Subject: Belt grinder for pressure-vessel seams

We supply welding and finishing equipment to pressure-vessel shops. Their men still dress weld seams by hand, outside and inside the shell. We want to offer a powered belt grinder and expect to sell about 20 a year.

The vessel lies on turning rolls. The machine stands between two roller beds and must serve both. It has to dress lengthwise and girth seams, 2 m of lengthwise seam in one pass, out to 4.5 m from its centre and with the seam 1.2 to 3.2 m above the floor. Inside work starts at 2.4 m shell diameter. We need a feed of 2 m/min and a grinding force that can be set up to 600 N and stays steady while the shell runs out by ±40 mm. The shops stock abrasive belts of 100 × 2,240 mm.

On site there is a 63 A, five-pole outlet at 380 V, 50 Hz; rate the machine at 22 kW. Air is at 6 bar. There is no extraction ducting, and grinding dust is everywhere, so IP54. The machine must stay under 6.2 m high and 7 t, stand within 2.3 m square and not be bolted to the floor. An emergency stop or power cut must not let anything sink.

We aim at a build cost of 60,000 euros. The builder is a steel fabricator with a machine shop. Its mill takes no frame longer than 4 m, and two fitters assemble each machine.

The designer's answer:

**What the seams ask for**

A belt must reach a line 4.5 m away, run along it or across it, and press on it from above or from the side. That takes a lift, a long traverse, a swivel to turn the belt from lengthwise to girth seams, a roll for the side of a shell, and a short float that sets the force. Serving two roller beds adds a slew. So there are six axes and a spindle.

At 600 N, a friction of 0.5 and 32.6 m/s of belt speed, grinding takes 600 × 0.5 × 32.6 = 9.8 kW. The V-belts' loss of 3 % makes it 10.1 kW. An 11 kW motor leaves half of the 22 kW for the rest, but little to spare on a guessed friction, which has to be measured with the shops' belts.

**A turning column with a sliding boom**

A column travelling on floor rails would need 2 m of track beyond its own base, which breaks the 2.3 m limit. A jointed arm needs room for its elbow inside the shell. A straight boom enters through the shell's open end, so it wins. It slides 2,000 mm out and 1,500 mm back beside the column, 425 mm off the slewing axis. The dust collector hangs on its tail and balances part of the head.

At full reach the estimated masses of boom (810 kg), head (345 kg) and collector (290 kg) give about 3,030 kg m about the slewing axis, or 30 kN m. Over 6,000 kg that moves the centre of gravity 0.5 m; the nearest line between two feet is 0.77 m out. Longer outriggers would soon meet the floor limit. I make the base's floor a 50 mm plate instead, about 730 kg of ballast.

**Frames too long for the mill**

The column is a 4,660 mm box of 15 and 20 mm plate, the boom a 4,970 mm box of 6 mm plate with a 16 mm rail plate, both in S355. Castings would need patterns that 20 machines a year don't repay, so the cost aim decides for welded plate.

Neither frame fits the mill. Each size 45 rail therefore lies between two welded strips, and seats and flanks are ground after welding and stress relief. The carriage is short enough to mill, so its block seats are pockets 3 mm deep. The ring seats on the column's foot and the boom's nose are out of the mill's reach once welded on. How they are cut, and who grinds the long frames, has to be settled with the builder.

The boom's second moment is about 2.4 × 10⁸ mm⁴. A change of 600 N at the wheel bends it by 600 × 4,650³ / (3 × 210,000 × 2.4 × 10⁸) = 0.4 mm, which the float takes up easily. The lift blocks stand 810 mm apart in height, so 30 kN m puts 37 kN on each pair.

**A lift that cannot drop**

Carriage, boom, head and collector come to about 1.86 t. A chain hoist would let go if its chain broke, and a ball screw runs back when its brake fails. A Tr60 × 9 screw has a lead angle of 3° and locks itself. It hangs from a taper roller bearing at the top, so the load pulls it straight, and a steel safety nut follows the bronze one. A 770 kg weight inside the column cuts the nut's load from 18 to about 11 kN. The 3 kW motor and 10:1 worm gearbox give 36 kN.

**Torque at the other axes**

With the head rolled 90°, slewing against the work takes 600 N × 5.1 m = 3.1 kN m, plus an estimated 0.5 from the belt's pull and the ring's friction. The slew drive gives 850 × 82/17 × 0.96 = 3.9 kN m. That is under a tenth more, so the estimated part has to be confirmed before release.

The traverse gearbox's 220 N m on a 40 mm pitch radius gives 5.2 kN at 95 % efficiency, against less than 1 kN of friction and belt pull. Its 300:1 ratio is chosen for speed: 10 rpm on an 80 mm pitch circle is 2.5 m/min. The pinion stands 158 mm from the gearbox, so it has a bearing of its own beside the teeth.

Roll and swivel each have a servo gearmotor and a pinion of the same type. The roll gets 326 N m and the swivel 660.

Only traverse, roll and swivel have servos. Slew and lift use induction motors with encoders on inverters, which serves the cost aim.

**A head that floats on the seam**

A stiff axis with a force sensor would have to chase every dent. Instead the whole grinding slide, about 175 kg, runs ±50 mm on two Ø50 rods in ball bushes. A low-friction Ø80 cylinder gives 3.0 kN at 6 bar, carries the slide's 1.7 kN, and has its pressure regulated to leave the set force on the work. A spring-applied rod lock holds the slide when air or current fails.

The stocked belt runs over a Ø250 rubber wheel and two Ø100 idlers. The tension cylinder has 15 mm to slip it on and 10 mm for stretch. Three V-belts drive the spindle at 2,930 × 90/106 = 2,490 rpm. The spindle is a cartridge, set on the bench and slid in.

**Room inside a 2.4 m shell**

On a lengthwise inside seam, with the float in mid travel, the V-belt guard comes closest to the wall. Its outer corner lies 339 mm aside of the wheel's centre and 66 mm above the belt's lowest line. There the shell has risen 1,200 − √(1,200² − 339²) = 49 mm, which leaves 17 mm. This keeps the guard to 54 mm deep, so the pulley's end washer is recessed and a separate cap covers the motor's shaft.

**Dust, current and air**

With no ducting on site, the machine carries a 4 kW fan for 900 m³/h and a cartridge filter behind a spark baffle. In the boom's pipe the air moves at 0.25 m³/s / 0.0092 m² = 27 m/s, enough to carry steel dust if the fan's 3 kPa cover the losses in hose, pipe and filter, which are still to be worked out.

Current, signals and air rise through a slip ring, so nothing winds up when the column slews. Energy chains lead from column to carriage and from carriage to boom. The head's leads pass through the bore of the roll ring and twist there. From the yoke to the slide they stand in a free loop that takes up swivel and float.

Rings, guides, gearmotors, cylinders, screw set, chains and all controls but a small relay board for the brakes are bought.

**Building and servicing it**

Two fitters need groups they can build on the bench: the slew and traverse drives, the spindle cartridge, the counterweight and the control panel. The order is base and ring, column, lift, cabinet, carriage, boom, collector, head. The cover over the abrasive belt comes off on four knobs. With the bin out, the filter drops through a hole in the collector's floor, so lid and fan stay on. A plugged hole in the turning plate passes over each screw of the ring's seat.

**Check against the brief**

- Seams: met. The swivel covers 180°, the roll ±90° and the slew ±180°.
- One pass of 2 m: met, with 3.5 m of travel.
- Reach: met, 4.9 m at the least favourable swivel.
- Seam height: met from above, 1.07 to 3.62 m. Missed from the side: with the head rolled, the lowest seam it reaches can lie as high as 1.6 m, so the turning rolls have to bring a lower one to the top or bottom of the shell. Whether the shops can always do that is a question to the buyer.
- Inside 2.4 m: missed by the dust hose, whose loop is wider than the shell at its height and lies against the wall, where it will wear. The rigid parts clear the wall, by 17 mm at the V-belt guard and 14 mm at the hose hanger with the float at its upper end. Hanger, loop and the sag behind them have to move up, close past the ring, while the swivel's stop, now part of the hanger, stays where it is; the hose's bends over the whole swivel and roll have to be worked out.
- Feed: met, 2.5 m/min.
- Force of 600 N over ±40 mm: the stroke is met with ±50; steadiness is to be tested. Where the skirt's bristles touch the shell, they take a share of the set force, which has to be measured and added to the setting.
- Stocked belts: met, the path round wheel and idlers is 2,240 mm and the wheel 100 mm wide.
- Supply: met. The motors' ratings add up to 21.25 kW, with the cooler and the controls to about 22 kW, and the 42 A drawn stay within the 63 A of the five-pole inlet.
- Air at 6 bar: met, it gives the float 3.0 kN against the slide's 1.7, and the belt's cylinder 750 N.
- IP54: cabinet and motors are bought to it; the cable entries and the slip ring are to be tested.
- Height: met, 5.59 m.
- Mass: met by estimate, 6 t; weigh the first machine.
- Base: met, 2.07 × 1.85 m, unbolted.
- Nothing sinks: met for the boom by the self-locking screw. The head hangs on the rod lock and, when rolled, on the brakes of the roll's and the swivel's servos. Their holding loads aren't shown: the lock must hold more than the slide's 1.7 kN, the brakes more than the rolled head's torque. The belt's idlers stand on air pressure alone; if their cylinder were vented, they would settle by up to 25 mm inside the guard. A rod lock finds no room between motor and idlers, so their valve stays open without current, behind a non-return valve. Both have to be tested for leaks, and the valve's hand override lets the air off for service.
- Build cost: not costed; bought parts, steel and hours have to be added up against the 60,000 euros. Welded plate, two inverter axes and equal drives for roll and swivel serve it.

Weak spots, all still open:

- Grinding sideways asks an estimated 315 N m of the roll's 326. If the torque measured on the first machine is higher, the roll needs a larger gearbox.
- The slew's brake is soft, to spare the gearing. A stop may take 2°, or 0.18 m at the wheel, enough to crush someone against the vessel. The guarding against that is missed. An interlocked fence has to keep people out of the swing, and the console has to stand outside it; inside it the slew may only creep, while a pendant button is held. The fence's line and the console's place depend on each shop's floor. The leads of both have to pass the slip ring, where the slew's switches take four of the six signal rings, and the creep needs a safe circuit past the open gate. All this has to be worked out.
- The hood catches the fine dust but not the whole jet of sparks, which can burn people or start a fire. A skirt of steel bristles between wheel and hood is there to turn the jet up into the hood. It hangs on the slide, which follows the shell as the hood does not, and reaches 13 mm past the belt's lowest line. Whether it catches the jet has to be tested over the whole float.
- The free loop of conduit at the head needs its bends worked out over the whole swivel and float, and has to be watched on the first machine.

**A boom that swings on and a hose that rubs**

The model that follows has neither interlocked fence nor creeping slew, and still the console on the column and the wide hose loop. All four hold up its release.

design.py (build123d, millimetres) builds the pieces and their assembly, and ends with product, the parts list, where each made piece names the folder of its shop programs. Its other words: bodies: what moves as one, the first standing still; joins: how the copies of a body hold; joints: a tree, each at 0 in the pose drawn; stops: copies that meet at the end of a range; couples: gears, screws, belts and cables; followers: pushed along until they touch; springs: their two ends; cables: drawn only; order: each copy with the way it comes from, and how far; show: about six seconds of the product at work; slings: cloth or cord fast to two bodies; yearly: how many are made in a year; spec: the ratings, loads, sizes and flows of such a product; drives: what moves each axis; tools: tool points with their payload. Part 1 of 6:

FILE: design.py
"""Column and boom belt grinder for pressure vessels: 22 kW, 380 V, six axes and a spindle."""
import functools
import math

from build123d import *


def circle_of(diameter, count, first=0.0):
    """The centres of evenly spaced holes on a pitch circle."""
    turns = [math.radians(first + 360 * k / count) for k in range(count)]
    return [(diameter / 2 * math.cos(a), diameter / 2 * math.sin(a)) for a in turns]


def grid(xs, ys):
    return [(x, y) for x in xs for y in ys]


def both(size, middle=0):
    return (middle - size, middle + size)


def row(first, pitch, count):
    return [first + k * pitch for k in range(count)]


def around(centres, pattern):
    return [(x + u, y + v) for x, y in centres for u, v in pattern]


CLEAR = {3: 3.2, 5: 5.5, 6: 6.6, 8: 9, 10: 11, 12: 13.5, 16: 17.5}  # ISO 273, medium, but fine for M3
PITCH = {3: 0.5, 5: 0.8, 6: 1, 8: 1.25, 10: 1.5, 12: 1.75, 16: 2}
KEY = {25: 8, 28: 8, 35: 10, 38: 10, 42: 12}  # DIN 6885: the key's width by the shaft
KEYSEAT = {28: 4, 35: 5, 42: 5}  # and its seat's depth
key_rise, keyway_rise = 3, 3.3
head_shaft, end_thread_deep = 25, 28
slip = 0.02  # play of a hub on its shaft, taken off the shaft
lead_in = 1
# The seats of rings and blocks are milled after welding and stress relief, each with a shoulder that locates the part and takes its side load.
deep_seat, shallow_seat, ring_spigot = 5, 3, 2
seat_play, seat_lead, seat_corner, seat_beyond = 0.05, 0.5, 7, 8
clamp_hole_d = 6.6  # where no other hole holds a plate on the mill's table
# Column and boom are too long for the mill. Each rail lies between two welded strips; once the frame is straightened, seats and flanks are ground in one setting
ground_seat, shoulder_w, shoulder_t, shoulder_stock = 0.5, 10, 6, 0.3
grommet_d, lug_ring_t, lug_barrel = 20, 1.5, (0, -12, 14)
EARTH = {"deck": (0, 233), "column": (120, 200), "wing": (110, 700), "boom": (70, -2218), "yoke": (0, -105)}  # M6, each for one earth lead only
backlash = 0.02  # of a module, off each wheel: 0.04 in the mesh, as ring makers set it

# Base
base_l, base_w, base_h, base_z = 1600, 1380, 340, 120
wall_t, deck_t, floor_t = 25, 25, 50
deck_z = base_z + base_h
rib_t, rib_at = 15, 300
rib_h = base_h - deck_t - floor_t
deck_hole_d, hand_hole_d, rib_hole_d = 400, 500, 140
sole_reach, sole_half, sole_t = 210, 125, 25
cheek_at, cheek_t, cheek_h, cheek_top, cheek_toe = 90, 15, 255, 85, 25
foot_at, foot_d, foot_thread, foot_nut_h = 110, 220, 36, 31
inlet_up, inlet_d = 200, 60
inlet_holes = around([(0, inlet_up)], grid(both(42), both(42)))
coupling_spot = (160, inlet_up)
post_r, post_angles = 447, (-91, 10)  # one striker passes both switches: the first at either end of the turn, the second as the reference mark
post_w, post_h, post_t, post_foot, post_switch_up = 130, 160, 6, 70, 125
post_holes = grid([45], both(40))
plug_z, plug_y = 22, -30  # a limit switch's plug
short_switch_h, long_switch_h = 37, 50  # slew and traverse: range 8, strikers 5 and bare steel 30 away; lift: range 20, strikers 12 away and nothing behind

# Slewing ring 013.25.630 and its drive
seat_d, seat_bore, seat_t = 644, 490, 40
seat_ear_d, seat_clamp_holes, seat_groove_d = 44, circle_of(460, 4, 45), 478
ring_d, ring_race_d, ring_h, ring_step = 732, 628, 60, 10
ring_bolts = 24
race_gap = 0.1  # between the two rings of a slewing bearing; balls and seals are left off
ring_inner_holes, ring_outer_holes = circle_of(564, ring_bolts, 7.5), circle_of(696, ring_bolts, 7.5)
slew_module, slew_teeth, pinion_teeth, slew_pinion_w = 6, 82, 17, 50
slew_pinion_at = slew_module * (slew_teeth - pinion_teeth) / 2
ring_z = deck_z + seat_t
turning_d, turning_t = 760, 40
turning_z = ring_z + ring_h + ring_step
ring_groove_d, turning_clamp_holes = 620, grid((-170, -30), both(130))
mains_hole_at, mains_hole_d, mains_exit_up = -110, 110, 90
service_hole_d, service_spots = 70, circle_of(540, 1, -60)  # as the column slews, it uncovers each seat screw for the key and each tooth for grease
slip_ring_d, slip_ring_l, rotor_head, rotor_holes = 140, 290, (40, 55, 80), grid([0], both(85))
tether_spot, tether_t = (215, 0), 2
adapter_t, slew_flange_t = 25, 15
adapter_holes = grid((-90, -25), both(150))
slew_neck = turning_z + turning_t + adapter_t + slew_flange_t - (ring_z + ring_h - 1)

# Worm gearboxes by centre distance: half length, reach behind and before the output, thickness, pitch circle, thread, bore, motor face
WORM = {50: (60, 60, 84, 92, 85, 8, 40, 75), 75: (86, 86, 119, 120, 115, 8, 50, 112), 90: (103, 103, 135, 140, 130, 10, 60, 150), 110: (128, 128, 168, 155, 165, 10, 65, 180)}
# Slew and traverse pinions are one piece with their shafts, and run in a bearing beside the teeth.
# By the gearbox's size: its hollow shaft's bore, the key's length, its spigot, the bearing, and the housing's barrel and flange.
PINION_SHAFT = {110: (42, 140, 130, (55, 100, 25), 122, 192), 75: (28, 100, 95, (40, 80, 18), 92, 138)}  # 22211 and 6208
worm_spigot_h, pinion_collar, bearing_sunk = 3, 8, 1
bearing_grip, bearing_press = 0.02, {110: 0.04, 75: 0.01}  # m5 on the shaft; P7 and M7 in the housings
gearbox_thread_depth = 20
servo_neck, small_pinion_w, gear_module = 26, 32, 4
WASHER = {10: (32, 8), 12: (48, 10)}  # end washers by their screw: diameter, thickness

# Column: heights count from its foot
column_z = turning_z + turning_t
column_h, column_back, column_half, column_t = 4660, -215, 200, 15
face_t, face_half, face_wide_h = 20, 250, 4270
gusset_t, column_gussets = 12, row(470, 540, 8)
bar_w, bar_t, bar_from, bar_l = 70, 30, 210, 4020
lift_seat_x = face_t + bar_t - ground_seat
lift_rail_y, lift_rail_holes, lift_rail_from = 210, 38, 220
rail_w, rail_h, rail_pitch, rail_seat = 45, 38, 105, 21  # profile rail, size 45
block_w, block_l, block_top, block_seat_l, block_thread_deep = 86, 140, 70, 98, 17  # HGH45CA
block_holes = grid(both(30), both(30))  # M10
guide_play = 0.25  # across the seat of a rail or block; the fitter sets it against one flank before he tightens its screws
screw_x, screw_d, screw_lead = 80, 60, 9  # Tr60 x 9, ISO 2902
shelf_up, shelf_t, shelf_reach, shelf_half = 610, 20, 165, 110
head_shelf_t, head_shelf_half, screw_slot = 25, 100, 64
steady_at, steady_bore, steady_ring, steady_ball, steady_row = 58.5, 30, 46, 9.5, 18  # UCFL206
steady_keyway, steady_dog = (5, 3, 50), (4, 2.5, 26)  # wide, deep, long; across, reach, place in the ring
steady_holes = grid([screw_x], both(steady_at))
thrust_d, thrust_h, thrust_floor = 160, 80, 30
thrust_bearing = (50, 90, 25)  # 32210
thrust_seat_d = thrust_bearing[1] - 0.05  # P7, for the cup
buffer_x, low_buffer_y, low_buffer_h, top_buffer_x, lug_y, lug_t = 140, 75, 30, 105, 100, 20
pad_up, pad_l, pad_w = 4330, 110, 40
sheave_x, sheave_up, sheave_y, sheave_r, sheave_w = -30, 4615, 130, 90, 36
rope_d, axle_d, bush_d, spacer_d, spacer_t = 10, 35, 45, 48, 6
rope_stud_l, rope_take_up, rope_nut_h = 100, 10, 8  # each rope is set up or down at the carriage until both pull alike
axle_half = column_half + 0.5  # its end washers clamp on the axle, not on the walls
weight_t, weight_w, weight_h, weight_top, shoe_t, shoe_play = 180, 340, 1600, 3620, 25, 1.5
weight_x = (column_back + column_t) / 2
rope_spots = grid([sheave_x - sheave_r - weight_x], both(sheave_y))
shoe_holes, shoe_washer = grid(both(55), both(75)), (30, 10.5, 2.5)  # ISO 7093
lift_down, lift_up = 1350, 1200
striker_l, striker_w, striker_t, lift_switch_gap = 80, 40, 25, 12
overrun = 10  # from a limit switch to the stop behind it
switch_holes = grid(both(26), [0])
arm_up, arm_l, arm_w, arm_h, arm_t, arm_plate_t = 255, 340, 80, 60, 4, 10
arm_holes = grid(both(56), both(36))
air_panel_l, air_panel_h, air_panel_t, air_panel_up = 190, 380, 10, 30
air_unit_up, air_valves_up, air_holes = 280, 110, grid(both(78), [0])
air_flange_t, manifold_t = 8, 22

# Cabinet
cabinet_w, cabinet_h, cabinet_deep, cabinet_t, door_deep, cabinet_z = 900, 1300, 240, 2, 20, 990
beam_deep, beam_h, beam_l, beam_ups = 60, 40, 760, (35, 1265)
beam_hole_at, corbel_reach, corbel_h, corbel_y = 340, 310, 230, 180
lead_slot = ((205, 48), (300, 26), 16)  # the pendant's spare lead hangs here
panel_w, panel_h, panel_t, panel_lift = 820, 1140, 5, 16
panel_holes, panel_hole_d = grid(both(390), (100, 1200)), 10  # M8, ISO 273 coarse, as the bought enclosure's bosses stray
gland_xs, top_gland_xs, gland_deep = (-280, -210, -70, 0, 70, 210), (-280, 80, 140, 230, 320), 90
din_ups, din_l, din_h = (200, 430, 680), 700, 7.5  # 35 mm top hat rail
duct_ups = (315, 555, 805)
DRIVES = {"Spindle inverter": ((160, 300, 180), [-280]), "Axis inverter": ((100, 220, 150), [-110, 20]), "Servo drive": ((60, 190, 160), [140, 230, 320]),
          "Braking resistor": ((36, 300, 80), [-388])}
drives_up = 1010
board_w, board_h, board_t, board_at = 110, 85, 2, (235, din_ups[2])
board_holes, stand_off_l, stand_off_hole = grid(both(49), both(36)), 16, 4.2
brake_xs, board_supply_x, board_terminal_y, board_bus_y, fuse_pitch = row(-16, 12, 5), -34, 35, 4, 22.5
cooler_w, cooler_h, cooler_deep, cooler_up, pendant_at = 216, 440, 150, 1080, (-35, 680)
cooler_holes = grid(both(80), both(190))
magnet_d, magnet_t, magnet_spots = 25, 5, grid(both(40), both(80))
button_spots = grid((-60, 40), (1000, 900))
stop_spot, handle_spot, case_earth_spot, door_earth_spot = (-10, 790), (-260, din_ups[1]), (-150, 50), (-380, 600)

# Boom: sizes count from its axis
boom_x, boom_z, nose_y, tail_y = 425, 2815, -2410, 2560
boom_half_w, boom_half_h, skin_t, eave = 120, 175, 6, 55
rail_plate_t, rail_plate_low, rail_plate_high, rail_plate_from = 16, -215, 235, -2090
rail_plate_x = -boom_half_w - rail_plate_t
rail_seat_x = rail_plate_x + ground_seat
boom_rail_zs, boom_rail_holes = (-115, 175), 43
boom_block_y, reach_out, reach_back = 390, 2000, 1500
boom_rail_from = -2005
stop_l, stop_w, stop_h, stop_z, stop_buffer_up = 40, 70, 50, 30, 28
stop_lug_y, stop_lug_w, stop_lug_h = 460, 50, 55
stop_ys = (-stop_lug_y - reach_back - low_buffer_h - stop_l / 2, stop_lug_y + reach_out + low_buffer_h + stop_l / 2)
stop_holes = grid([0], both(20))
diaphragm_ys = row(-1800, 900, 5)
keel_gusset_ys, eave_gusset_ys, saddle_ys = row(-1530, 590, 7), row(-1740, 720, 6), row(-1700, 1000, 5)
pipe_d, pipe_t, pipe_x, pipe_z, pipe_from = 114.3, 3, 195, 25, -1815
reducer_cone, cuff_l = 20, 45  # the hose's bore is 102
ledge_w, ledge_t, ledge_top, ledge_from = 75, 6, -80, -1950
duct_w, duct_t, duct_from, duct_to = 55, 3, -2230, -1050
trough_w, trough_h, trough_t, trough_x, trough_from, trough_to = 120, 57, 6, -15, -900, 1900
tail_t, nose_t = 20, 25
tail_holes = grid((-80, 0, 80), (-205, 213))
nose_left, nose_right, nose_half, nose_bore = -170, 255, 185, 120
nose_clamp_holes = grid(both(95), both(145))
rack_teeth, rack_size, traverse_teeth, traverse_pinion_w = 288, 40, 20, 34
rack_l = rack_teeth * math.pi * gear_module
traverse_y, traverse_z, rack_hole_up = 360, 26, 15
rack_from = traverse_y - 123 * math.pi * gear_module
rack_z = traverse_z - gear_module * (traverse_teeth / 2 - 1) - rack_size
rack_holes = row(60, 250, 15)
nose_box_at, nose_box_holes = (0, -2330), grid(both(72), both(50))
gland_at, gland_up, box_floor_hole, air_hole_at = -30, 40, 50, (-56, -960)
servo_gland_up = 170

# Carriage: heights count from the boom's axis
carriage_x = lift_seat_x + block_top - shallow_seat
carriage_deep, carriage_half, carriage_t, carriage_low, carriage_high, yoke_plate_t = 106, 480, 20, -195, 815, 25
lift_block_zs = (-95, 715)
access_d = 22
wing_x, wing_low, wing_high, rib_x, rib_low = -110, 465, 875, 290, 270
nut_d, nut_flange_t, nut_holes = 90, 25, grid(both(22), both(60))
adjuster_t, traverse_flange_t, adjuster_holes = 15, 12, grid((35, 70), both(112))
lift_switch_y, lift_switch_zs = -300, (150, 450)
traverse_switch_spots = [(100, 100), (-100, 100)]  # out and back: neither striker reaches the other switch
gallows_w, gallows_h, gallows_t, gallows_from, gallows_l, gallows_gusset_x = 140, 80, 6, 200, 264, 270
tower_at, tower_holes = 200, circle_of(54, 3, 90)
wing_box_at, wing_box_holes = (-10, 780), grid(both(72), both(50))

# Energy chains: width, height and link pitch
boom_chain, lift_chain = (100, 60, 62), (80, 50, 56)
boom_chain_r, boom_chain_bend_y, boom_chain_foot_y = 125, 810, -830
lift_chain_r, lift_chain_x, lift_chain_low, lift_chain_fixed, lift_chain_moving = 100, -140, 2325, 2975, 3330
chain_hole_at, chain_t = 20, 1.5  # the ribbed links are drawn as one thin band

# Roll ring and yoke
roll_teeth, roll_bore, roll_race_d, roll_h, roll_step = 80, 160, 236, 35, 10
roll_inner_holes, roll_outer_holes = circle_of(198, 12, 15), circle_of(274, 12, 15)
roll_pinion_at = gear_module * (roll_teeth + pinion_teeth) / 2
roll_flange_d, roll_flange_t = 296, 20
roll_rise = roll_h + roll_step - shallow_seat - ring_spigot  # from the nose plate to the flange
roll_key_d, roll_key_holes = 20, circle_of(198, 2, 22.5)  # as the head rolls, they uncover each screw of the ring
roll_stop, roll_stop_r, roll_stop_angle = (30, 25), 183, 45
stop_tab_w, roll_tab_r, roll_tab_angles, swivel_tab_r, swivel_tab_angles = 24, 182, (146, 214), 412, (235, 304)  # they strike 3 degrees past each range
roll_guard_deep, guard_t = 110, 2
head_y, head_up, head_turn, swivel_range = -3040, 20, -22, (-130, 50)
yoke_tail = nose_y - nose_t - roll_rise - roll_flange_t - head_y
yoke_cheek_at, yoke_cheek_t = 66, 15
halo_d, halo_bore, halo_t, band_h, band_t = 796, 644, 20, 40, 8
halo_clamp_holes = circle_of(744, 4, 45)
swivel_teeth, swivel_race_d, swivel_d, swivel_h, swivel_step = 162, 710, 770, 38, 12
swivel_inner_holes, swivel_outer_holes = circle_of(686, 16, 11.25), circle_of(741, 16, 1)
swivel_pinion_at = gear_module * (swivel_teeth - pinion_teeth) / 2
swivel_pinion_angle = 26 * 360 / swivel_teeth - head_turn
hose_d, hanger_at, hanger_t = 106, (460, -110), 20
valve_holes = grid(both(40, 455), [-170])
conduit_d, conduit_hole_d = 28, 30
conduit_hole, *ring_lead_holes = grid([-yoke_cheek_at / 2], (499, 454, 414))
loom_d, clip_w, clip_wall, clip_foot_t, clip_reach = 22, 15, 3, 2, 11  # clips DIN 3016
clinch_hole = 8.7
arm_clip_at, guard_clip_at, guard_clip_lean = (458, 232), (100, 115), 30

# Head: u runs along the spindle, v across it, w up from the top of the ring
table_t = 15
swivel_top = shallow_seat - halo_t
table_top = swivel_top - swivel_h - swivel_step + ring_spigot
table_under = table_top - table_t
float_stroke = 100
table_lead_holes = grid((-160, -195), [203])
frame_t, back_u, front_u = 12, -35, 143
bridge_w, bed_w, deck_plate_t, bed_clamp_holes = -10, -355, 15, grid((0, 125), both(85))
frame_screw_vs = both(45)
frame_screw_spots = grid(frame_screw_vs, (bridge_w + deck_plate_t / 2, bed_w + deck_plate_t / 2))
rod_d, rod_spots, rod_socket, rod_lead = 50, grid([85], both(125)), 4, 1.5
ball_bush_d, ball_bush_l, ball_bush_flange, ball_bush_pilot, ball_bush_holes = 80, 192, 18, 18, circle_of(98, 4, 45)  # LMKP50L
rod_post_d, rod_post_h = 80, 30
cylinder_spot, cylinder_holes, cylinder_boss = (100, -195), grid(both(36), both(36)), 45  # ISO 15552, bore 80
cylinder_ports, transducer_span = (35, 88, 301), (108, 268)  # rod lock, lowering, lifting
motor_w, motor_d, motor_l, motor_shaft, motor_shaft_l, motor_flange_d = 155, 256, 400, 38, 80, 200  # IEC 132, flange B14
motor_travel, jack_u, jack_l = 36, 132, 110  # half of it lets the V-belts on, half takes them up
motor_box_top, elbow_at, elbow_outlet = motor_d / 2 + 45, 65, (45, 72)
motor_holes = circle_of(165, 4)
spindle_w, spindle_d, spindle_shoulder = -285, 35, 44
spindle_bearing = (35, 72, 17)  # 7207 and 6207
housing_d, housing_bore, cap_t, bearing_in, cap_holes = 100, 60, 6, 7, circle_of(86, 4, 45)
housing_flange_d, housing_flange_t, housing_holes = 132, 12, circle_of(116, 4, 45)
housing_u = back_u - housing_flange_t
housing_l = front_u + frame_t - housing_u
float_play, cap_nip = 0.2, 0.03  # each side of the floating bearing; the wheel's cap clamps the pair before its flange seats
pulley_u, pulley_w, groove_pitch, motor_pulley_d, spindle_pulley_d, pulley_dish = 164, 40, 12, 90, 106, 10  # SPZ
wheel_u, wheel_w, wheel_d, hub_d, hub_dish = -180, 100, 250, 214, 15
idler_d, idler_l, idler_v, idler_w = 100, 104, 140, 417
idler_bearing = (25, 47, 12)
idler_press = 0.025  # P7: the outer rings turn under the belt's pull
tension_w, tension_u, tension_bar, tension_holes = 314, back_u - 21, (30, 30, 330), grid(both(29), (15, 55))
tension_pad_t, tension_deep, bar_screw_v, shoe_screw_v = 70, 54, 25, 30
pivot_l, shoe_plate_t, pivot_play = 12, 12, 0.3  # the screw's shoulder, the shoe's plate as cut, and the end play once it is ground
tension_shoe_t = pivot_l - pivot_play
tension_axis_u = back_u - tension_pad_t - tension_deep / 2  # in the middle of the belt's width
pivot_d, tracking_t, tracking_v, tracking_gap, tracking_hole = 12, 18, 70, 32, 11
pivot_thread_l = 16  # ISO 7379, M10
tracking_spring = (2, 15, 7, 45)  # wire, outside, coils, free length: it presses with 140 N
shoe_w = idler_w + tension_bar[1] / 2
tracking_w, tracking_u = shoe_w - tracking_t / 2, tension_u - tension_bar[0] / 2 - tracking_gap
abrasive_t, tension_tube_at = 1.5, (-100, 335)
guard_deep, guard_low = 230, 8
guard_side = [(172, guard_low), (172, 60), (222, 150), (250, 440), (195, 495)]
guard_tab_ws, cover_tab_t = (200, 400), 5
interlock_w, interlock_size, interlock_gap = 300, (16, 40, 26), 2
belt_guard_r, belt_guard_l, belt_guard_w, belt_tab_at = 60, 285, -60, 110
belt_guard_deep = 54  # 66 above the belt's lowest line and 339 aside, it clears the inside of a 2000 shell; a deeper one would not
shaft_cap_d, shaft_cap_t, shaft_cap_h, shaft_cap_w = 84, 3, 31, motor_w + 7
tab_l, tab_w, tab_t = 22, 30, 3
hood_u, hood_deep, spigot_at, spigot_d, spigot_l = wheel_u - 15, 145, (-335, -148), 102, 75
hood_side = [(-182, table_under - tab_t), (-412, table_under - tab_t), (-398, -215), (-290, -260), (-182, -290)]
hood_holes = [*grid([hood_u + hood_deep + 18], (-205, -255)), (hood_u - 17, -200)]
shield_holes, shield_t = grid([128], (-270, -320)), 4
skirt_t, skirt_edge, skirt_from, skirt_to, skirt_holes = 5, -158, 235, 345, grid([-138], (-260, -325))  # at the float's lower end it still reaches the hood's lip
brush_l, brush_foot_t, brush_at, brush_holes, bristle_l = 136, 3, 80, grid(both(45), [28]), 80  # the bristles end 13 below the belt

# Dust collector: heights count from its underside
tank_y, tank_z, tank_d, tank_t, tank_h = 2925, 1900, 540, 3, 1800
tank_floor_d, tank_floor_t, shell_from = 670, 25, 600
floor_hole_d = 340  # the filter drops out through it
upright_w, upright_t, upright_angles = 60, 12, (0, 180, 254, 286)
hoop_d, hoop_t, cradle_ups = 596, 8, (690, 1090)
lid_holes = circle_of(568, 6, 30)
tank_lug_angles = (-55, 125)
runner_h, runner_t, runner_from, runner_to, runner_x, runner_lip = 35, 12, -250, 600, 180, 8  # they carry the bin until it is clear of the shell
gasket_t, gasket_squeeze, bin_lift, jack_holes = 10, 3, 25, circle_of(500, 3, 90)  # the bin slides in on its runners; three locked screws lift it onto the gasket
bin_t, bin_floor_t, handle_angles, handle_up = 1.5, 2, (65, 115), 400  # 14 kg empty
tube_sheet_up, tube_sheet_t, fan_deck_up, fan_inlet_d, impeller_d = 1260, 8, 1420, 184, 460
filter_d, filter_l, filter_bore, tie_rod_l = 325, 600, 210, 650
baffle_d, baffle_h = 390, 640  # it ends 40 below the filter
blow_d, blow_t, blow_up, blow_angle, blow_out, nozzle_d, nozzle_at = 26.9, 2.6, 1330, 110, 320, 10, 55
blow_flange, blow_flange_t, blow_holes = 100, 12, grid(both(36), both(36))
stub_end, stub_mitre = -112, 30
fan_holes, fan_lead_at = circle_of(130, 4, 45), (122, 0)
seam_gap = 1


# Frames. A plate is drawn flat, its thickness along +z; these stand it up.
def frame(origin, x, z):
    return Location(Plane(origin, x_dir=x, z_dir=z))


def facing_x(x=0, y=0, z=0):
    """The sketch's axes are y and z; the thickness runs toward +x."""
    return frame((x, y, z), (0, 1, 0), (1, 0, 0))


def facing_y(x=0, y=0, z=0):
    """The sketch's axes are x and z; the thickness runs toward -y."""
    return frame((x, y, z), (1, 0, 0), (0, -1, 0))


def turn(angle):
    return Rot(0, 0, angle)


FLIP = Rot(180, 0, 0)
CUT = Mode.SUBTRACT
ON_END = (Align.CENTER, Align.CENTER, Align.MIN)


# Features of sketches
def rect(x0, x1, y0, y1, mode=Mode.ADD, r=0):
    with Locations(((x0 + x1) / 2, (y0 + y1) / 2)):
        if r:
            RectangleRounded(abs(x1 - x0), abs(y1 - y0), r, mode=mode)
        else:
            Rectangle(abs(x1 - x0), abs(y1 - y0), mode=mode)


def outline(points, mode=Mode.ADD):
    area = sum(a[0] * b[1] - b[0] * a[1] for a, b in zip(points, points[1:] + points[:1]))
    Polygon(*(points if area > 0 else points[::-1]), align=None, mode=mode)


def discs(centres, d, mode=Mode.ADD):
    with Locations(*centres):
        Circle(d / 2, mode=mode)


def holes(centres, d):
    discs(centres, d, CUT)


def slots(centres, d, travel, angle=0):
    with Locations(*centres):
        SlotCenterToCenter(travel, d, rotation=angle, mode=CUT)


def mirrored(side):
    """An outline from its right half."""
    return list(side) + [(-x, y) for x, y in reversed(side)]


def keyed_bore(d):
    Circle(d / 2, mode=CUT)
    rect(0, d / 2 + keyway_rise, *both(KEY[d] / 2), CUT)


def stop_tabs(r, angles):
    with Locations(*[turn(angle) * Pos(r / 2, 0) for angle in angles]):
        Rectangle(r, stop_tab_w)


def gear_face(module, teeth, addendum=1.0, dedendum=1.25, thinner=backlash):
    """Involute teeth of 20 degrees, one of them centred on +x."""
    pitch_r, pressure = module * teeth / 2, math.radians(20)
    base_r, tip_r, root_r = pitch_r * math.cos(pressure), pitch_r + addendum * module, pitch_r - dedendum * module
    involute = lambda a: math.tan(a) - a
    half = lambda r: (math.pi / 2 - thinner) / teeth + involute(pressure) - involute(math.acos(min(base_r / r, 1)))
    at = lambda r, a: Vector(r * math.cos(a), r * math.sin(a))
    start, steps = max(base_r, root_r), 2 if teeth > 40 else 6
    radii = [start + (tip_r - start) * (k / steps) ** 1.5 for k in range(steps + 1)]
    flank = (lambda points: Edge.make_three_point_arc(*points)) if steps == 2 else Edge.make_spline
    edges, step = [], 2 * math.pi / teeth
    for a in row(0, step, teeth):
        rising, falling = [at(r, a - half(r)) for r in radii], [at(r, a + half(r)) for r in reversed(radii)]
        feet = at(root_r, a - half(start)), at(root_r, a + half(start)), at(root_r, a + step - half(start))
        edges += [flank(rising), Edge.make_three_point_arc(rising[-1], at(tip_r, a), falling[0]), flank(falling)]
        edges += [Edge.make_three_point_arc(feet[1], at(root_r, a + step / 2), feet[2])]
        if start > root_r:
            edges += [Edge.make_line(feet[0], rising[0]), Edge.make_line(falling[-1], feet[1])]
    return Face(Wire(edges))


def inner_teeth(module, teeth):
    """The room inside a ring with inner teeth."""
    return gear_face(module, teeth, addendum=1.25, dedendum=0.8, thinner=-backlash)


def loop_face(wheels):
    """The area inside a belt round wheels (x, y, radius), listed anticlockwise."""
    runs = []
    for (x0, y0, r0), (x1, y1, r1) in zip(wheels, wheels[1:] + wheels[:1]):
        a = math.atan2(y1 - y0, x1 - x0) - math.acos((r0 - r1) / math.hypot(x1 - x0, y1 - y0))
        out = Vector(math.cos(a), math.sin(a))
        runs.append((Vector(x0, y0) + out * r0, Vector(x1, y1) + out * r1))
    edges = []
    for (a, b), (c, _) in zip(runs, runs[1:] + runs[:1]):
        edges += [Edge.make_line(a, b), Edge.make_tangent_arc(b, (b - a).normalized(), c)]
    return Face(Wire(edges))


# Features of solids
def block(x0, x1, y0, y1, z0, z1, mode=Mode.ADD):
    with Locations(((x0 + x1) / 2, (y0 + y1) / 2, (z0 + z1) / 2)):
        Box(abs(x1 - x0), abs(y1 - y0), abs(z1 - z0), mode=mode)


def rounds(d, z0, z1, centres=((0, 0),), mode=Mode.ADD, on=Location()):
    """Cylinders from z0 to z1 of the frame `on`."""
    with Locations(*[on * Pos(x, y, min(z0, z1)) for x, y in centres]):
        Cylinder(d / 2, abs(z1 - z0), align=ON_END, mode=mode)


def bores(d, z0, z1, centres=((0, 0),), on=Location()):
    rounds(d, z0, z1, centres, CUT, on)


def countersunk(centres, d, z, depth, on=Location()):
    """Holes for ISO 10642 screws whose heads lie flush at z."""
    with Locations(*[on * Pos(x, y, z) for x, y in centres]):
        CounterSinkHole(CLEAR[d] / 2, 1.12 * d, depth, counter_sink_angle=90)


def ring_recess(d, z, depth, on=Location(), land=0):
    """A round seat from z downward for a ring d across, with its lead-in; a land of that diameter stays in its middle."""
    r = (d + seat_play) / 2
    spun([(land / 2, z), (land / 2, z - depth), (r, z - depth), (r, z - seat_lead), (r + seat_lead, z)], CUT, on)


def ring_rebate(d, z, down):
    """Leaves a spigot for a ring's bore d; down is -1 from a top face at z, 1 from an underside."""
    r, floor = (d - seat_play) / 2, z + down * ring_spigot
    spun([(r - seat_lead, z), (r, z + down * seat_lead), (r, floor), (d, floor), (d, z)], CUT)


def pockets(centres, size, z, depth):
    """Milled seats with round corners, from z upward."""
    with BuildSketch(Plane.XY.offset(z), mode=Mode.PRIVATE) as s:
        with Locations(*centres):
            RectangleRounded(*size, seat_corner)
    extrude(s.sketch, amount=depth, mode=CUT)


def keyseats(d, seats):
    """Closed keyseats (from, length) along the +x side of a shaft."""
    with BuildSketch(Plane.YZ.offset(d / 2 - KEYSEAT[d]), mode=Mode.PRIVATE) as s:
        for at, length in seats:
            with Locations((0, at + length / 2)):
                SlotOverall(length, KEY[d], rotation=90)
    extrude(s.sketch, amount=KEYSEAT[d], mode=CUT)


def tapped(centres, d, z, depth, on=Location()):
    """Blind threads from z downward; the drill goes two pitches deeper."""
    bores(d, z - depth, z, centres, on)
    bores(d - PITCH[d], z - depth - 2 * PITCH[d], z, centres, on)
    with Locations(*[on * Pos(x, y, z - depth - 2 * PITCH[d]) * FLIP for x, y in centres]):
        Cone((d - PITCH[d]) / 2, 0, 0.3 * (d - PITCH[d]), align=ON_END, mode=CUT)


def spun(points, mode=Mode.ADD, on=Location()):
    """Revolves an outline (radius, z) about the z axis; `on` may turn it over."""
    corners = [(on * Pos(r, 0, z)).position for r, z in points]
    revolve(Face(Wire.make_polygon(corners)), Axis.Z, mode=mode)


def fold(start, end, height, t):
    """A flange bent up along the edge start-end of a sheet on z = 0, at an inner radius of one thickness; it lies to the right of that edge."""
    a, b = Vector(*start), Vector(*end)
    way = (b - a).normalized()
    with BuildSketch(Plane(a, x_dir=way.cross(Vector(0, 0, 1)), z_dir=-way), mode=Mode.PRIVATE) as section:
        discs([(0, 2 * t)], 4 * t)
        holes([(0, 2 * t)], 2 * t)
        rect(0, 2 * t, 0, 2 * t, Mode.INTERSECT)
        rect(t, 2 * t, 2 * t, height)
    extrude(section.sketch, amount=(b - a).length, dir=way)


def flat_plate(points, t, cuts=()):
    """A plain plate with round holes: cuts are (centres, diameter)."""
    with BuildPart() as p:
        with BuildSketch():
            outline(points)
            for centres, d in cuts:
                holes(centres, d)
        extrude(amount=t)
    return p.part


def corners(x0, x1, y0, y1):
    return [(x0, y0), (x1, y0), (x1, y1), (x0, y1)]


def gusset(long, high, t, toe=8):
    return flat_plate([(0, 0), (long, 0), (long, toe), (toe, high), (0, high)], t)


def tube(d, bore, length):
    with BuildPart() as p:
        with BuildSketch():
            Circle(d / 2)
            Circle(bore / 2, mode=CUT)
        extrude(amount=length)
    return p.part


def rolled(d, t, height):
    """A rolled shell, its seam on +x."""
    with BuildPart() as p:
        rounds(d, 0, height)
        bores(d - 2 * t, 0, height)
        with BuildSketch():
            outline([(0, 0), (d, -seam_gap), (d, seam_gap)])
        extrude(amount=height, mode=CUT)
    return p.part


def box_section(w, h, t):
    RectangleRounded(w, h, 2 * t)
    RectangleRounded(w - 2 * t, h - 2 * t, t, mode=CUT)


def key_on(d, z0, z1):
    """The key that a bought shaft comes with, on its +x side."""
    block(d / 2 - 4, d / 2 + key_rise, *both(KEY[d] / 2 - slip / 2), z0, z1)


def keyway_through(d, z0, z1):
    block(0, d / 2 + keyway_rise, *both(KEY[d] / 2), z0, z1, CUT)


# Frames of the sub-assemblies
COLUMN = Pos(0, 0, column_z)
CARRIAGE = Pos(0, 0, boom_z)
BOOM = Pos(boom_x, 0, boom_z)
YOKE = Pos(boom_x, head_y, boom_z + head_up)
HEAD = YOKE * turn(head_turn)
TANK = Pos(boom_x, tank_y, tank_z)
CABINET = frame((column_back - beam_deep, 0, cabinet_z), (0, -1, 0), (-1, 0, 0))
CABINET_SIDE = CABINET * frame((cabinet_w / 2, 0, cabinet_deep / 2), (0, 0, -1), (1, 0, 0))
PANEL = CABINET * Pos(0, 0, panel_lift + panel_t)
DOOR = CABINET * Pos(0, 0, cabinet_deep + door_deep)
AIR_PANEL = COLUMN * facing_y(column_back / 2, -column_half, air_panel_up)
ARM = COLUMN * facing_x(face_t, 0, arm_up)
WING = CARRIAGE * facing_y(0, -carriage_half + carriage_t, 0)
GALLOWS = CARRIAGE * facing_x(gallows_from, -carriage_half - gallows_w / 2, carriage_high + gallows_h / 2)
RAIL_PLATE = BOOM * facing_x(rail_plate_x, 0, 0)
NOSE = BOOM * facing_y(0, nose_y, 0)
TAIL = BOOM * facing_y(0, tail_y + tail_t, 0)
ROLL_RING = NOSE * Pos(0, 0, nose_t - shallow_seat)
ROLL_FLANGE = NOSE * Pos(0, 0, nose_t + roll_rise)
BACK_PLATE, FRONT_PLATE = HEAD * facing_x(back_u), HEAD * facing_x(front_u)
SPINDLE, MOTOR = HEAD * facing_x(0, 0, spindle_w), HEAD * facing_x(front_u, 0, motor_w)
SHEAVES = COLUMN * facing_y(sheave_x, 0, sheave_up)
WEIGHT = Pos(weight_x, 0, weight_top - weight_h)
THRUST = COLUMN * Pos(screw_x, 0, column_h + head_shelf_t)
NUT = CARRIAGE * Pos(screw_x, 0, carriage_high - yoke_plate_t)
TENSION = HEAD * frame((back_u - tension_pad_t, 0, tension_w), (0, -1, 0), (-1, 0, 0))
SLIP_RING = Pos(0, 0, turning_z - deep_seat)
BLOW = TANK * turn(blow_angle) * facing_x(0, 0, blow_up)
# A gearbox's frame lies on its mounting face: +z into the case, +y toward the motor.
SLEW_DRIVE = COLUMN * Pos(slew_pinion_at, 0, adapter_t + slew_flange_t)
LIFT_DRIVE = THRUST * Pos(0, 0, thrust_h) * turn(90)
TRAVERSE_DRIVE = CARRIAGE * frame((carriage_x - adjuster_t - traverse_flange_t, traverse_y, traverse_z), (0, -1, 0), (-1, 0, 0))
ROLL_DRIVE = BOOM * frame((roll_pinion_at, nose_y, 0), (-1, 0, 0), (0, 1, 0))
SWIVEL_ON_TABLE = turn(swivel_pinion_angle) * frame((swivel_pinion_at, 0, 0), (-1, 0, 0), (0, 0, -1))
SWIVEL_DRIVE = HEAD * Pos(0, 0, table_under) * SWIVEL_ON_TABLE
traverse_neck = boom_x + rail_seat_x - rack_size - 2 - (carriage_x - adjuster_t - traverse_flange_t)
POSTS = [turn(a) * Pos(post_r, 0, deck_z) for a in post_angles]
CORNERS = [Pos(x * base_l / 2, y * base_w / 2, base_z) * turn(math.degrees(math.atan2(y, x))) for x, y in grid(both(1), both(1))]
FRONT_WALL = facing_y(0, wall_t - base_w / 2, base_z)
REAR_WALL = turn(180) * FRONT_WALL


def gearbox_holes(size):
    return circle_of(WORM[size][4], 8 if size > 100 else 4, 45)


def plan(frames, points):
    """Where points of the given frames lie, seen from above."""
    return [tuple((f * Pos(x, y)).position)[:2] for f in frames for x, y in points]


lift_rail_ups = row(lift_rail_from + rail_pitch / 2, rail_pitch, lift_rail_holes)
boom_rail_ys = row(boom_rail_from + rail_pitch / 2, rail_pitch, boom_rail_holes)
lift_block_spots, boom_block_spots = grid(both(lift_rail_y), lift_block_zs), grid(both(boom_block_y), boom_rail_zs)
lift_switch_spots = grid([lift_switch_y], lift_switch_zs)
stop_spots = grid(stop_ys, [stop_z])
block_pocket = (block_w + guide_play, block_seat_l + 2 * seat_beyond)  # across the rail, and along it
rail_gap = rail_w + guide_play
shoulder_xs = (-rail_gap / 2 - shoulder_w + shoulder_stock, rail_gap / 2)
boom_seats = [*(both(rail_gap / 2, z) for z in boom_rail_zs), both(rack_size / 2 + 1, rack_z + rack_size / 2)]  # from, to: both rails and the rack
adjuster_spots = [(traverse_y - x, traverse_z + y) for x, y in adjuster_holes]
carriage_rope_spots = grid([sheave_x + sheave_r], both(sheave_y))
boom_chain_x = boom_x + trough_x
boom_chain_top_y = -carriage_half - gallows_w / 2
roll_guard_screws = [frame((x, s * nose_half, nose_t / 2), (1, 0, 0), (0, s, 0)) for x, s in grid((-100, 180), both(1))]
roll_guard_screws += [frame((nose_right, y, nose_t / 2), (0, 1, 0), (1, 0, 0)) for y in both(120)]
(guard_v0, guard_w0), (guard_v1, guard_w1) = guard_side[2:4]
guard_lean = math.degrees(math.atan2(guard_v1 - guard_v0, guard_w1 - guard_w0))
*guard_tabs, interlock_spot = [Pos(s * (guard_v0 + (w - guard_w0) * math.tan(math.radians(guard_lean))), w) * turn(90 - s * (90 + guard_lean))
                               for s, w in [*grid(both(1), guard_tab_ws), (1, interlock_w)]]
cover_tabs = [tab * Pos(-guard_t, 0) * turn(180) for tab in guard_tabs]
guard_clip_spot = interlock_spot * facing_x(0, *guard_clip_at) * turn(-guard_clip_lean)
interlock_holes = grid(both(12), [interlock_gap + interlock_size[2] / 2])
belt_tabs = [Pos(s * belt_guard_r, w) * turn(90 - s * 90) for s, w in grid(both(1), both(belt_tab_at, belt_guard_w))]
tab_hole = [(tab_l - 9, 0)]
drive_holes = {name: [(x, drives_up + y) for x in xs for y in both(size[1] / 2 + 8)] for name, (size, xs) in DRIVES.items()}
din_holes, duct_holes = grid(both(335), din_ups), grid(both(335), duct_ups)


# ---------------------------------------------------------------- Base
def make_deck():
    plate = corners(*both(base_l / 2 - wall_t), *both(base_w / 2 - wall_t))
    return flat_plate(plate, deck_t, [([(0, 0)], deck_hole_d), (plan(POSTS, post_holes), 10), (plan(POSTS, [(-plug_z, 0)]), grommet_d), ([EARTH["deck"], tether_spot], 6)])


def make_base_floor():
    return flat_plate(corners(*both(base_l / 2 - wall_t), *both(base_w / 2 - wall_t)), floor_t, [([(0, 0)], hand_hole_d)])


def make_front_wall():
    return flat_plate(corners(*both(base_l / 2), 0, base_h), wall_t)


def make_rear_wall():
    return flat_plate(corners(*both(base_l / 2), 0, base_h), wall_t, [([(0, inlet_up)], inlet_d), (inlet_holes, 6), ([coupling_spot], 16)])


def make_side_wall():
    return flat_plate(corners(*both(base_w / 2 - wall_t), 0, base_h), wall_t)


def make_long_rib():
    return flat_plate(corners(*both(base_l / 2 - wall_t), 0, rib_h), rib_t, [(grid((-540, 0, 540), [inlet_up - floor_t]), rib_hole_d)])


def make_inner_rib():
    return flat_plate(corners(*both(rib_at - rib_t / 2), 0, rib_h), rib_t, [([(0, rib_h / 2)], rib_hole_d)])


def make_outer_rib():
    return flat_plate(corners(0, base_w / 2 - wall_t - rib_at - rib_t / 2, 0, rib_h), rib_t)


def make_ring_seat():
    with BuildPart() as p:
        with BuildSketch() as s:
            Circle(seat_d / 2)
            Circle(seat_bore / 2, mode=CUT)
            discs(seat_clamp_holes, seat_ear_d)
            fillet([v for v in s.vertices() if abs(Vector(v).length - seat_bore / 2) < 0.01 and abs(v.Y) > 1], 6)
            holes(seat_clamp_holes, clamp_hole_d)
            holes(ring_inner_holes, 16)
        extrude(amount=seat_t + deep_seat)
        ring_recess(ring_race_d, seat_t + deep_seat, deep_seat, land=seat_groove_d)
    return p.part


def make_outrigger_sole():
    """Its notch takes the corner of the base."""
    plate = [(0, 0), (-sole_half, -sole_half), (sole_reach, -sole_half), (sole_reach, sole_half), (-sole_half, sole_half)]
    return flat_plate(plate, sole_t, [([(foot_at, 0)], foot_thread + 3)])


def make_outrigger_cheek():
    reach = cheek_at + sole_reach
    plate = [(0, 0), (reach, 0), (reach, cheek_toe), (cheek_top, cheek_h), (0, cheek_h)]
    return flat_plate(plate, cheek_t, [([(75, 175), (190, 60)], 30)])  # lashing eyes


def make_switch_post():
    with BuildPart() as p:
        with BuildSketch():
            rect(2 * post_t, post_foot, *both(post_w / 2))
            holes(post_holes, CLEAR[10])
        extrude(amount=post_t)
        fold((2 * post_t, post_w / 2), (2 * post_t, -post_w / 2), post_h, post_t)
        bores(5, 0, post_t, around([(0, post_switch_up)], switch_holes), facing_x())
        block(0, post_t, *both(22), 48, 84, CUT)  # a hand reaches the switch's plug here
    return p.part


# ---------------------------------------------------------------- Slew
def make_turning_plate():
    """z = 0 is the floor of the groove that takes the outer ring."""
    with BuildPart() as p:
        rounds(turning_d, -deep_seat, turning_t)
        ring_recess(ring_d, deep_seat, deep_seat, FLIP, ring_groove_d)
        with BuildSketch(Plane.XY.offset(-deep_seat)):
            discs([(slew_pinion_at, 0)], 130)
            discs([(mains_hole_at, 0)], mains_hole_d)
            discs(service_spots, service_hole_d)
            discs(turning_clamp_holes, clamp_hole_d)
            discs(ring_outer_holes, CLEAR[16])
            discs(around([(slew_pinion_at, 0)], adapter_holes), 16)
        extrude(amount=turning_t + deep_seat, mode=CUT)
        tapped(rotor_holes, 8, deep_seat, 18, FLIP)
    return p.part


def make_slew_adapter():
    """Its oversize holes set the pinion's backlash."""
    with BuildPart() as p:
        with BuildSketch():
            outline([(-115, -175), (40, -175), (120, -60), (120, 60), (40, 175), (-115, 175)])
            Circle(PINION_SHAFT[110][4] / 2 + 0.5, mode=CUT)
            holes(adapter_holes, 19)
        extrude(amount=adapter_t)
        countersunk(gearbox_holes(110), 10, 0, adapter_t, FLIP)
    return p.part


def pinion_teeth_on(module, teeth, width):
    with BuildSketch(mode=Mode.PRIVATE) as s:
        add(gear_face(module, teeth))
        fillet(s.vertices().group_by(lambda v: round(Vector(v).length, 1))[0], 0.5 * module)  # as the hob leaves the roots
    extrude(s.sketch, amount=width)


def pinion_shaft_line(size, width, neck):
    """The outline (radius, z) of a pinion's shaft, from the teeth to its end in the gearbox."""
    d, _, _, (bore, _, wide), *_ = PINION_SHAFT[size]
    seat = (bore + bearing_grip) / 2
    r, collar, shoulder = (d - slip) / 2, width + pinion_collar, width + neck
    past, end = collar + wide + 3 * bearing_sunk, shoulder + WORM[size][3] - 1
    return [(bore / 2 + 4, width), (bore / 2 + 4, collar), (seat, collar), (seat, past), (bore / 2 - 0.5, past + 2), (bore / 2 - 0.5, shoulder),
            (r, shoulder), (r, end - lead_in), (r - lead_in, end)]


def pinion_key(size, width, neck):
    """From, length: in the middle of the hollow shaft."""
    length = PINION_SHAFT[size][1]
    return width + neck + (WORM[size][3] - length) / 2, length


def pinion_shaft(module, teeth, width, size, neck, thread):
    line = pinion_shaft_line(size, width, neck)
    end = line[-1][1]
    with BuildPart() as p:
        pinion_teeth_on(module, teeth, width)
        spun([(0, width), *line, (0, end)])
        keyseats(PINION_SHAFT[size][0], [pinion_key(size, width, neck)])
        tapped([(0, 0)], thread, end, end_thread_deep)
    return p.part


def pinion_housing(size, neck, flange_t):
    """Centred on the gearbox's spigot; z = 0 is the gearbox's face."""
    _, _, spigot, (_, outside, wide), barrel, flange = PINION_SHAFT[size]
    pilot, seat, bore = (spigot + seat_play) / 2, (outside - bearing_press[size]) / 2, outside / 2 - 5
    mouth, floor = pinion_collar - neck, -worm_spigot_h - 1
    shoulder = mouth + bearing_sunk + wide
    with BuildPart() as p:
        spun([(seat + lead_in, mouth), (barrel / 2 - lead_in, mouth), (barrel / 2, mouth + lead_in), (barrel / 2, -flange_t), (flange / 2, -flange_t), (flange / 2, 0),
              (pilot + seat_lead, 0), (pilot, -seat_lead), (pilot, floor), (bore, floor), (bore, shoulder), (seat, shoulder), (seat, mouth + lead_in)])
        bores(CLEAR[WORM[size][5]], -flange_t, 0, gearbox_holes(size))
    return p.part


def make_slew_pinion():
    return pinion_shaft(slew_module, pinion_teeth, slew_pinion_w, 110, slew_neck, 12)


def make_slew_housing():
    return pinion_housing(110, slew_neck, slew_flange_t)


def make_traverse_pinion():
    return pinion_shaft(gear_module, traverse_teeth, traverse_pinion_w, 75, traverse_neck, 10)


def make_traverse_housing():
    return pinion_housing(75, traverse_neck, traverse_flange_t)


def make_head_pinion():
    r, width = head_shaft / 2, small_pinion_w
    with BuildPart() as p:
        pinion_teeth_on(gear_module, pinion_teeth, width)
        spun([(0, 0), (r, 0), (r, width - lead_in), (r + lead_in, width), (0, width)], CUT)
        keyway_through(head_shaft, 0, width)
    return p.part


def end_washer(screw):
    d, t = WASHER[screw]
    with BuildPart() as p:
        spun([(0, 0), (d / 2, 0), (d / 2, t - lead_in), (d / 2 - lead_in, t), (0, t)])
        countersunk([(0, 0)], screw, t, t)
    return p.part


def make_large_end_washer():
    return end_washer(12)


def make_small_end_washer():
    return end_washer(10)


# ---------------------------------------------------------------- Column
def make_column_face():
    with BuildPart() as p:
        with BuildSketch():
            outline(mirrored([(face_half, 0), (face_half, face_wide_h), (column_half + 10, face_wide_h + 40), (column_half + 10, column_h)]))
            for y in both(sheave_y):
                rect(*both(sheave_w / 2 + 4, y), sheave_up - sheave_r - 20, column_h, CUT)
            holes(around([(0, arm_up)], arm_holes), 10)
        extrude(amount=face_t)
    return p.part


def make_column_side():
    return flat_plate(corners(column_back, 0, 0, column_h), column_t, [([(sheave_x, sheave_up)], axle_d + 0.2)])


def make_column_back():
    return flat_plate(corners(*both(column_half - column_t), 0, column_h), column_t, [([(0, mains_exit_up)], mains_hole_d), ([EARTH["column"]], 6)])


def make_column_gusset():
    return gusset(60, face_half - column_half, gusset_t)


def make_rail_bar():
    """Welded on, then ground and tapped in one set-up with its mate."""
    with BuildPart() as p:
        block(*both(bar_w / 2), 0, bar_l, 0, bar_t)
        block(*both(rail_gap / 2), 0, bar_l, bar_t - ground_seat, bar_t, CUT)
        bores(12, 0, bar_t, grid([0], [up - bar_from for up in lift_rail_ups]))
    return p.part


def rail_shoulder(holes_in_rail):
    """A strip as long as its rail; the flank toward the rail is ground."""
    with BuildPart() as p:
        block(0, shoulder_w - shoulder_stock, 0, holes_in_rail * rail_pitch, 0, shoulder_t)
    return p.part


def make_lift_shoulder():
    return rail_shoulder(lift_rail_holes)


def make_boom_shoulder():
    return rail_shoulder(boom_rail_holes)


def screw_fork(x0, x1, half):
    """A shelf that the lift screw enters from the front."""
    rect(x0, x1, *both(half))
    holes([(screw_x, 0)], screw_slot)
    rect(screw_x, x1, *both(screw_slot / 2), CUT)


def make_head_shelf():
    with BuildPart() as p:
        with BuildSketch():
            screw_fork(0, screw_x + thrust_d / 2 + 10, head_shelf_half)
            holes(around([(screw_x, 0)], gearbox_holes(90)), CLEAR[10])
        extrude(amount=head_shelf_t)
    return p.part

def make_foot_shelf():
    with BuildPart() as p:
        with BuildSketch():
            screw_fork(face_t, shelf_reach, shelf_half)
            holes(steady_holes, 12)
            holes(grid([buffer_x], both(low_buffer_y)), 10)
        extrude(amount=shelf_t)
    return p.part


def make_shelf_gusset():
    return gusset(130, 110, gusset_t, 15)


def make_buffer_pad():
    return flat_plate(corners(face_t, face_t + pad_l, *both(pad_w / 2)), lug_t, [([(top_buffer_x, 0)], 10)])


def make_lifting_lug():
    with BuildPart() as p:
        with BuildSketch():
            outline([(0, 0), (65, 0), (120, 60), (120, 110), (70, 160), (0, 160)])
            holes([(70, 90)], 40)
        extrude(amount=lug_t)
    return p.part


def make_striker():
    return flat_plate(corners(0, striker_l, *both(striker_w / 2)), striker_t)


def make_thrust_housing():
    bore, seat = thrust_seat_d / 2, thrust_floor + thrust_bearing[2]
    r = thrust_d / 2
    with BuildPart() as p:
        spun([(bore - 8, 0), (r - lead_in, 0), (r, lead_in), (r, thrust_h - lead_in), (r - lead_in, thrust_h), (bore + 2, thrust_h),
              (bore + 2, seat + 2), (bore, seat), (bore, thrust_floor), (bore - 8, thrust_floor)])
        bores(CLEAR[10], 0, thrust_h, gearbox_holes(90))
    return p.part


def make_sheave():
    rim, groove, half = sheave_r + 8, rope_d / 2 + 0.5, sheave_w / 2
    with BuildPart() as p:
        spun([(bush_d / 2, -half), (rim, -half), (rim, -groove - 4), (sheave_r - 2, -groove), (sheave_r - rope_d / 2, -2.5), (sheave_r - rope_d / 2, 2.5),
              (sheave_r - 2, groove), (rim, groove + 4), (rim, half), (bush_d / 2 + lead_in, half), (bush_d / 2, half - lead_in)])
    return p.part


def make_sheave_bush():
    r, bore, half = (bush_d + 0.09) / 2, (axle_d + 0.2) / 2, sheave_w / 2  # pressed in; it runs greased on the ground axle
    with BuildPart() as p:
        spun([(bore, -half), (r - 0.5, -half), (r, 1.5 - half), (r, half), (bore, half)])
    return p.part


def tapped_shaft(d, z0, z1):
    """Hardened and ground as sold; each end has a lead-in and an M12 thread."""
    r = d / 2
    with BuildPart() as p:
        spun([(0, z0), (r - rod_lead, z0), (r, z0 + rod_lead), (r, z1 - rod_lead), (r - rod_lead, z1), (0, z1)])
        tapped([(0, 0)], 12, z1, end_thread_deep)
        tapped([(0, 0)], 12, -z0, end_thread_deep, FLIP)
    return p.part


def make_sheave_axle():
    return tapped_shaft(axle_d, *both(axle_half))


def make_middle_spacer():
    return tube(spacer_d, spacer_d - 2 * spacer_t, 2 * sheave_y - sheave_w - 1)


def make_outer_spacer():
    return tube(spacer_d, spacer_d - 2 * spacer_t, column_half - column_t - sheave_y - sheave_w / 2 - 0.5)


def make_counterweight():
    with BuildPart() as p:
        block(*both(weight_t / 2), *both(weight_w / 2), 0, weight_h)
        tapped(shoe_holes, 10, weight_h, 28)
        tapped(shoe_holes, 10, 0, 28, FLIP)
        tapped(rope_spots, 16, weight_h, 45)
    return p.part


def make_weight_shoe():
    """Slides on the column's walls; its corners clear the seams."""
    x, y, corner = -weight_x - shoe_play, column_half - column_t - shoe_play, 15
    plate = mirrored([(x - corner, -y), (x, corner - y), (x, y - corner), (x - corner, y)])
    return flat_plate(plate, shoe_t, [(shoe_holes, CLEAR[10]), (rope_spots, 40)])


def make_cabinet_beam():
    with BuildPart() as p:
        block(*both(beam_deep / 2), *both(beam_h / 2), *both(beam_l / 2))
        tapped(grid([0], both(beam_hole_at)), 8, beam_deep / 2, 20, facing_x())
    return p.part


def make_cabinet_corbel():
    (x0, y0), (x1, y1), wide = lead_slot
    with BuildPart() as p:
        add(gusset(corbel_reach, corbel_h, column_t, 20))
        with BuildSketch():
            with Locations(((x0 + x1) / 2, (y0 + y1) / 2)):
                SlotCenterToCenter(math.hypot(x1 - x0, y1 - y0), wide, rotation=math.degrees(math.atan2(y1 - y0, x1 - x0)))
        extrude(amount=column_t, mode=CUT)
    return p.part


def make_air_panel():
    spots = around([(0, air_unit_up), (0, air_valves_up)], air_holes)
    return flat_plate(corners(*both(air_panel_l / 2), 0, air_panel_h), air_panel_t, [(spots, 6)])


def make_console_arm():
    with BuildPart() as p:
        with BuildSketch():
            box_section(arm_w, arm_h, arm_t)
        extrude(amount=arm_l)
    return p.part


def make_arm_plate():
    with BuildPart() as p:
        with BuildSketch():
            RectangleRounded(145, 105, 10)
            holes(arm_holes, CLEAR[10])
        extrude(amount=arm_plate_t)
    return p.part


def make_chain_bracket():
    """Stands out from the column's side and holds the lift chain's fixed end."""
    reach = carriage_half + lift_chain[0] - column_half
    return flat_plate([(0, -110), (0, 60), (-reach, 60), (-reach, -30)], gusset_t, [(grid(both(chain_hole_at, lift_chain[0] / 2 - reach), [30]), 6)])


def make_chain_cleat():
    """On the carriage's wing, for the lift chain's moving end."""
    return flat_plate(corners(-lift_chain[0], 0, -30, 50), gusset_t, [(grid(both(chain_hole_at, -lift_chain[0] / 2), [30]), 6)])


def make_mounting_panel():
    with BuildPart() as p:
        with BuildSketch():
            rect(*both(panel_w / 2), *both(panel_h / 2, cabinet_h / 2), r=5)
            holes(panel_holes, panel_hole_d)
            holes([*din_holes, *duct_holes, *(spot for spots in drive_holes.values() for spot in spots)], 5)
            holes(around([board_at], board_holes), stand_off_hole)
        extrude(amount=panel_t)
    return p.part


def make_brake_board():
    """Five relays: each frees one motor's brake while the PLC asks for it and the safety relay supplies it."""
    with BuildPart() as p:
        with BuildSketch():
            RectangleRounded(board_w, board_h, 3)
            holes(board_holes, CLEAR[3])
            holes([(board_supply_x, board_bus_y - fuse_pitch / 2)], 2.7)  # the fuse holder's peg
        extrude(amount=board_t)
    return p.part


# ---------------------------------------------------------------- Carriage
def carriage_plate():
    rect(*both(carriage_half - carriage_t), carriage_low + carriage_t, carriage_high - yoke_plate_t)
    holes([(traverse_y, traverse_z)], 104)


def make_carriage_back():
    top = carriage_high - yoke_plate_t
    with BuildPart() as p:
        with BuildSketch():
            carriage_plate()
            rect(*both(85), top - 130, top, CUT)  # room for the nuts
            rect(*both(120), 60, 560, CUT, 40)
            holes(around(lift_block_spots, block_holes), CLEAR[10])
            holes(around(boom_block_spots, block_holes), access_d)
            holes(adjuster_spots, 10)
            holes(around(lift_switch_spots, switch_holes), 5)
        extrude(amount=carriage_t)
        pockets(lift_block_spots, block_pocket, 0, shallow_seat)
    return p.part
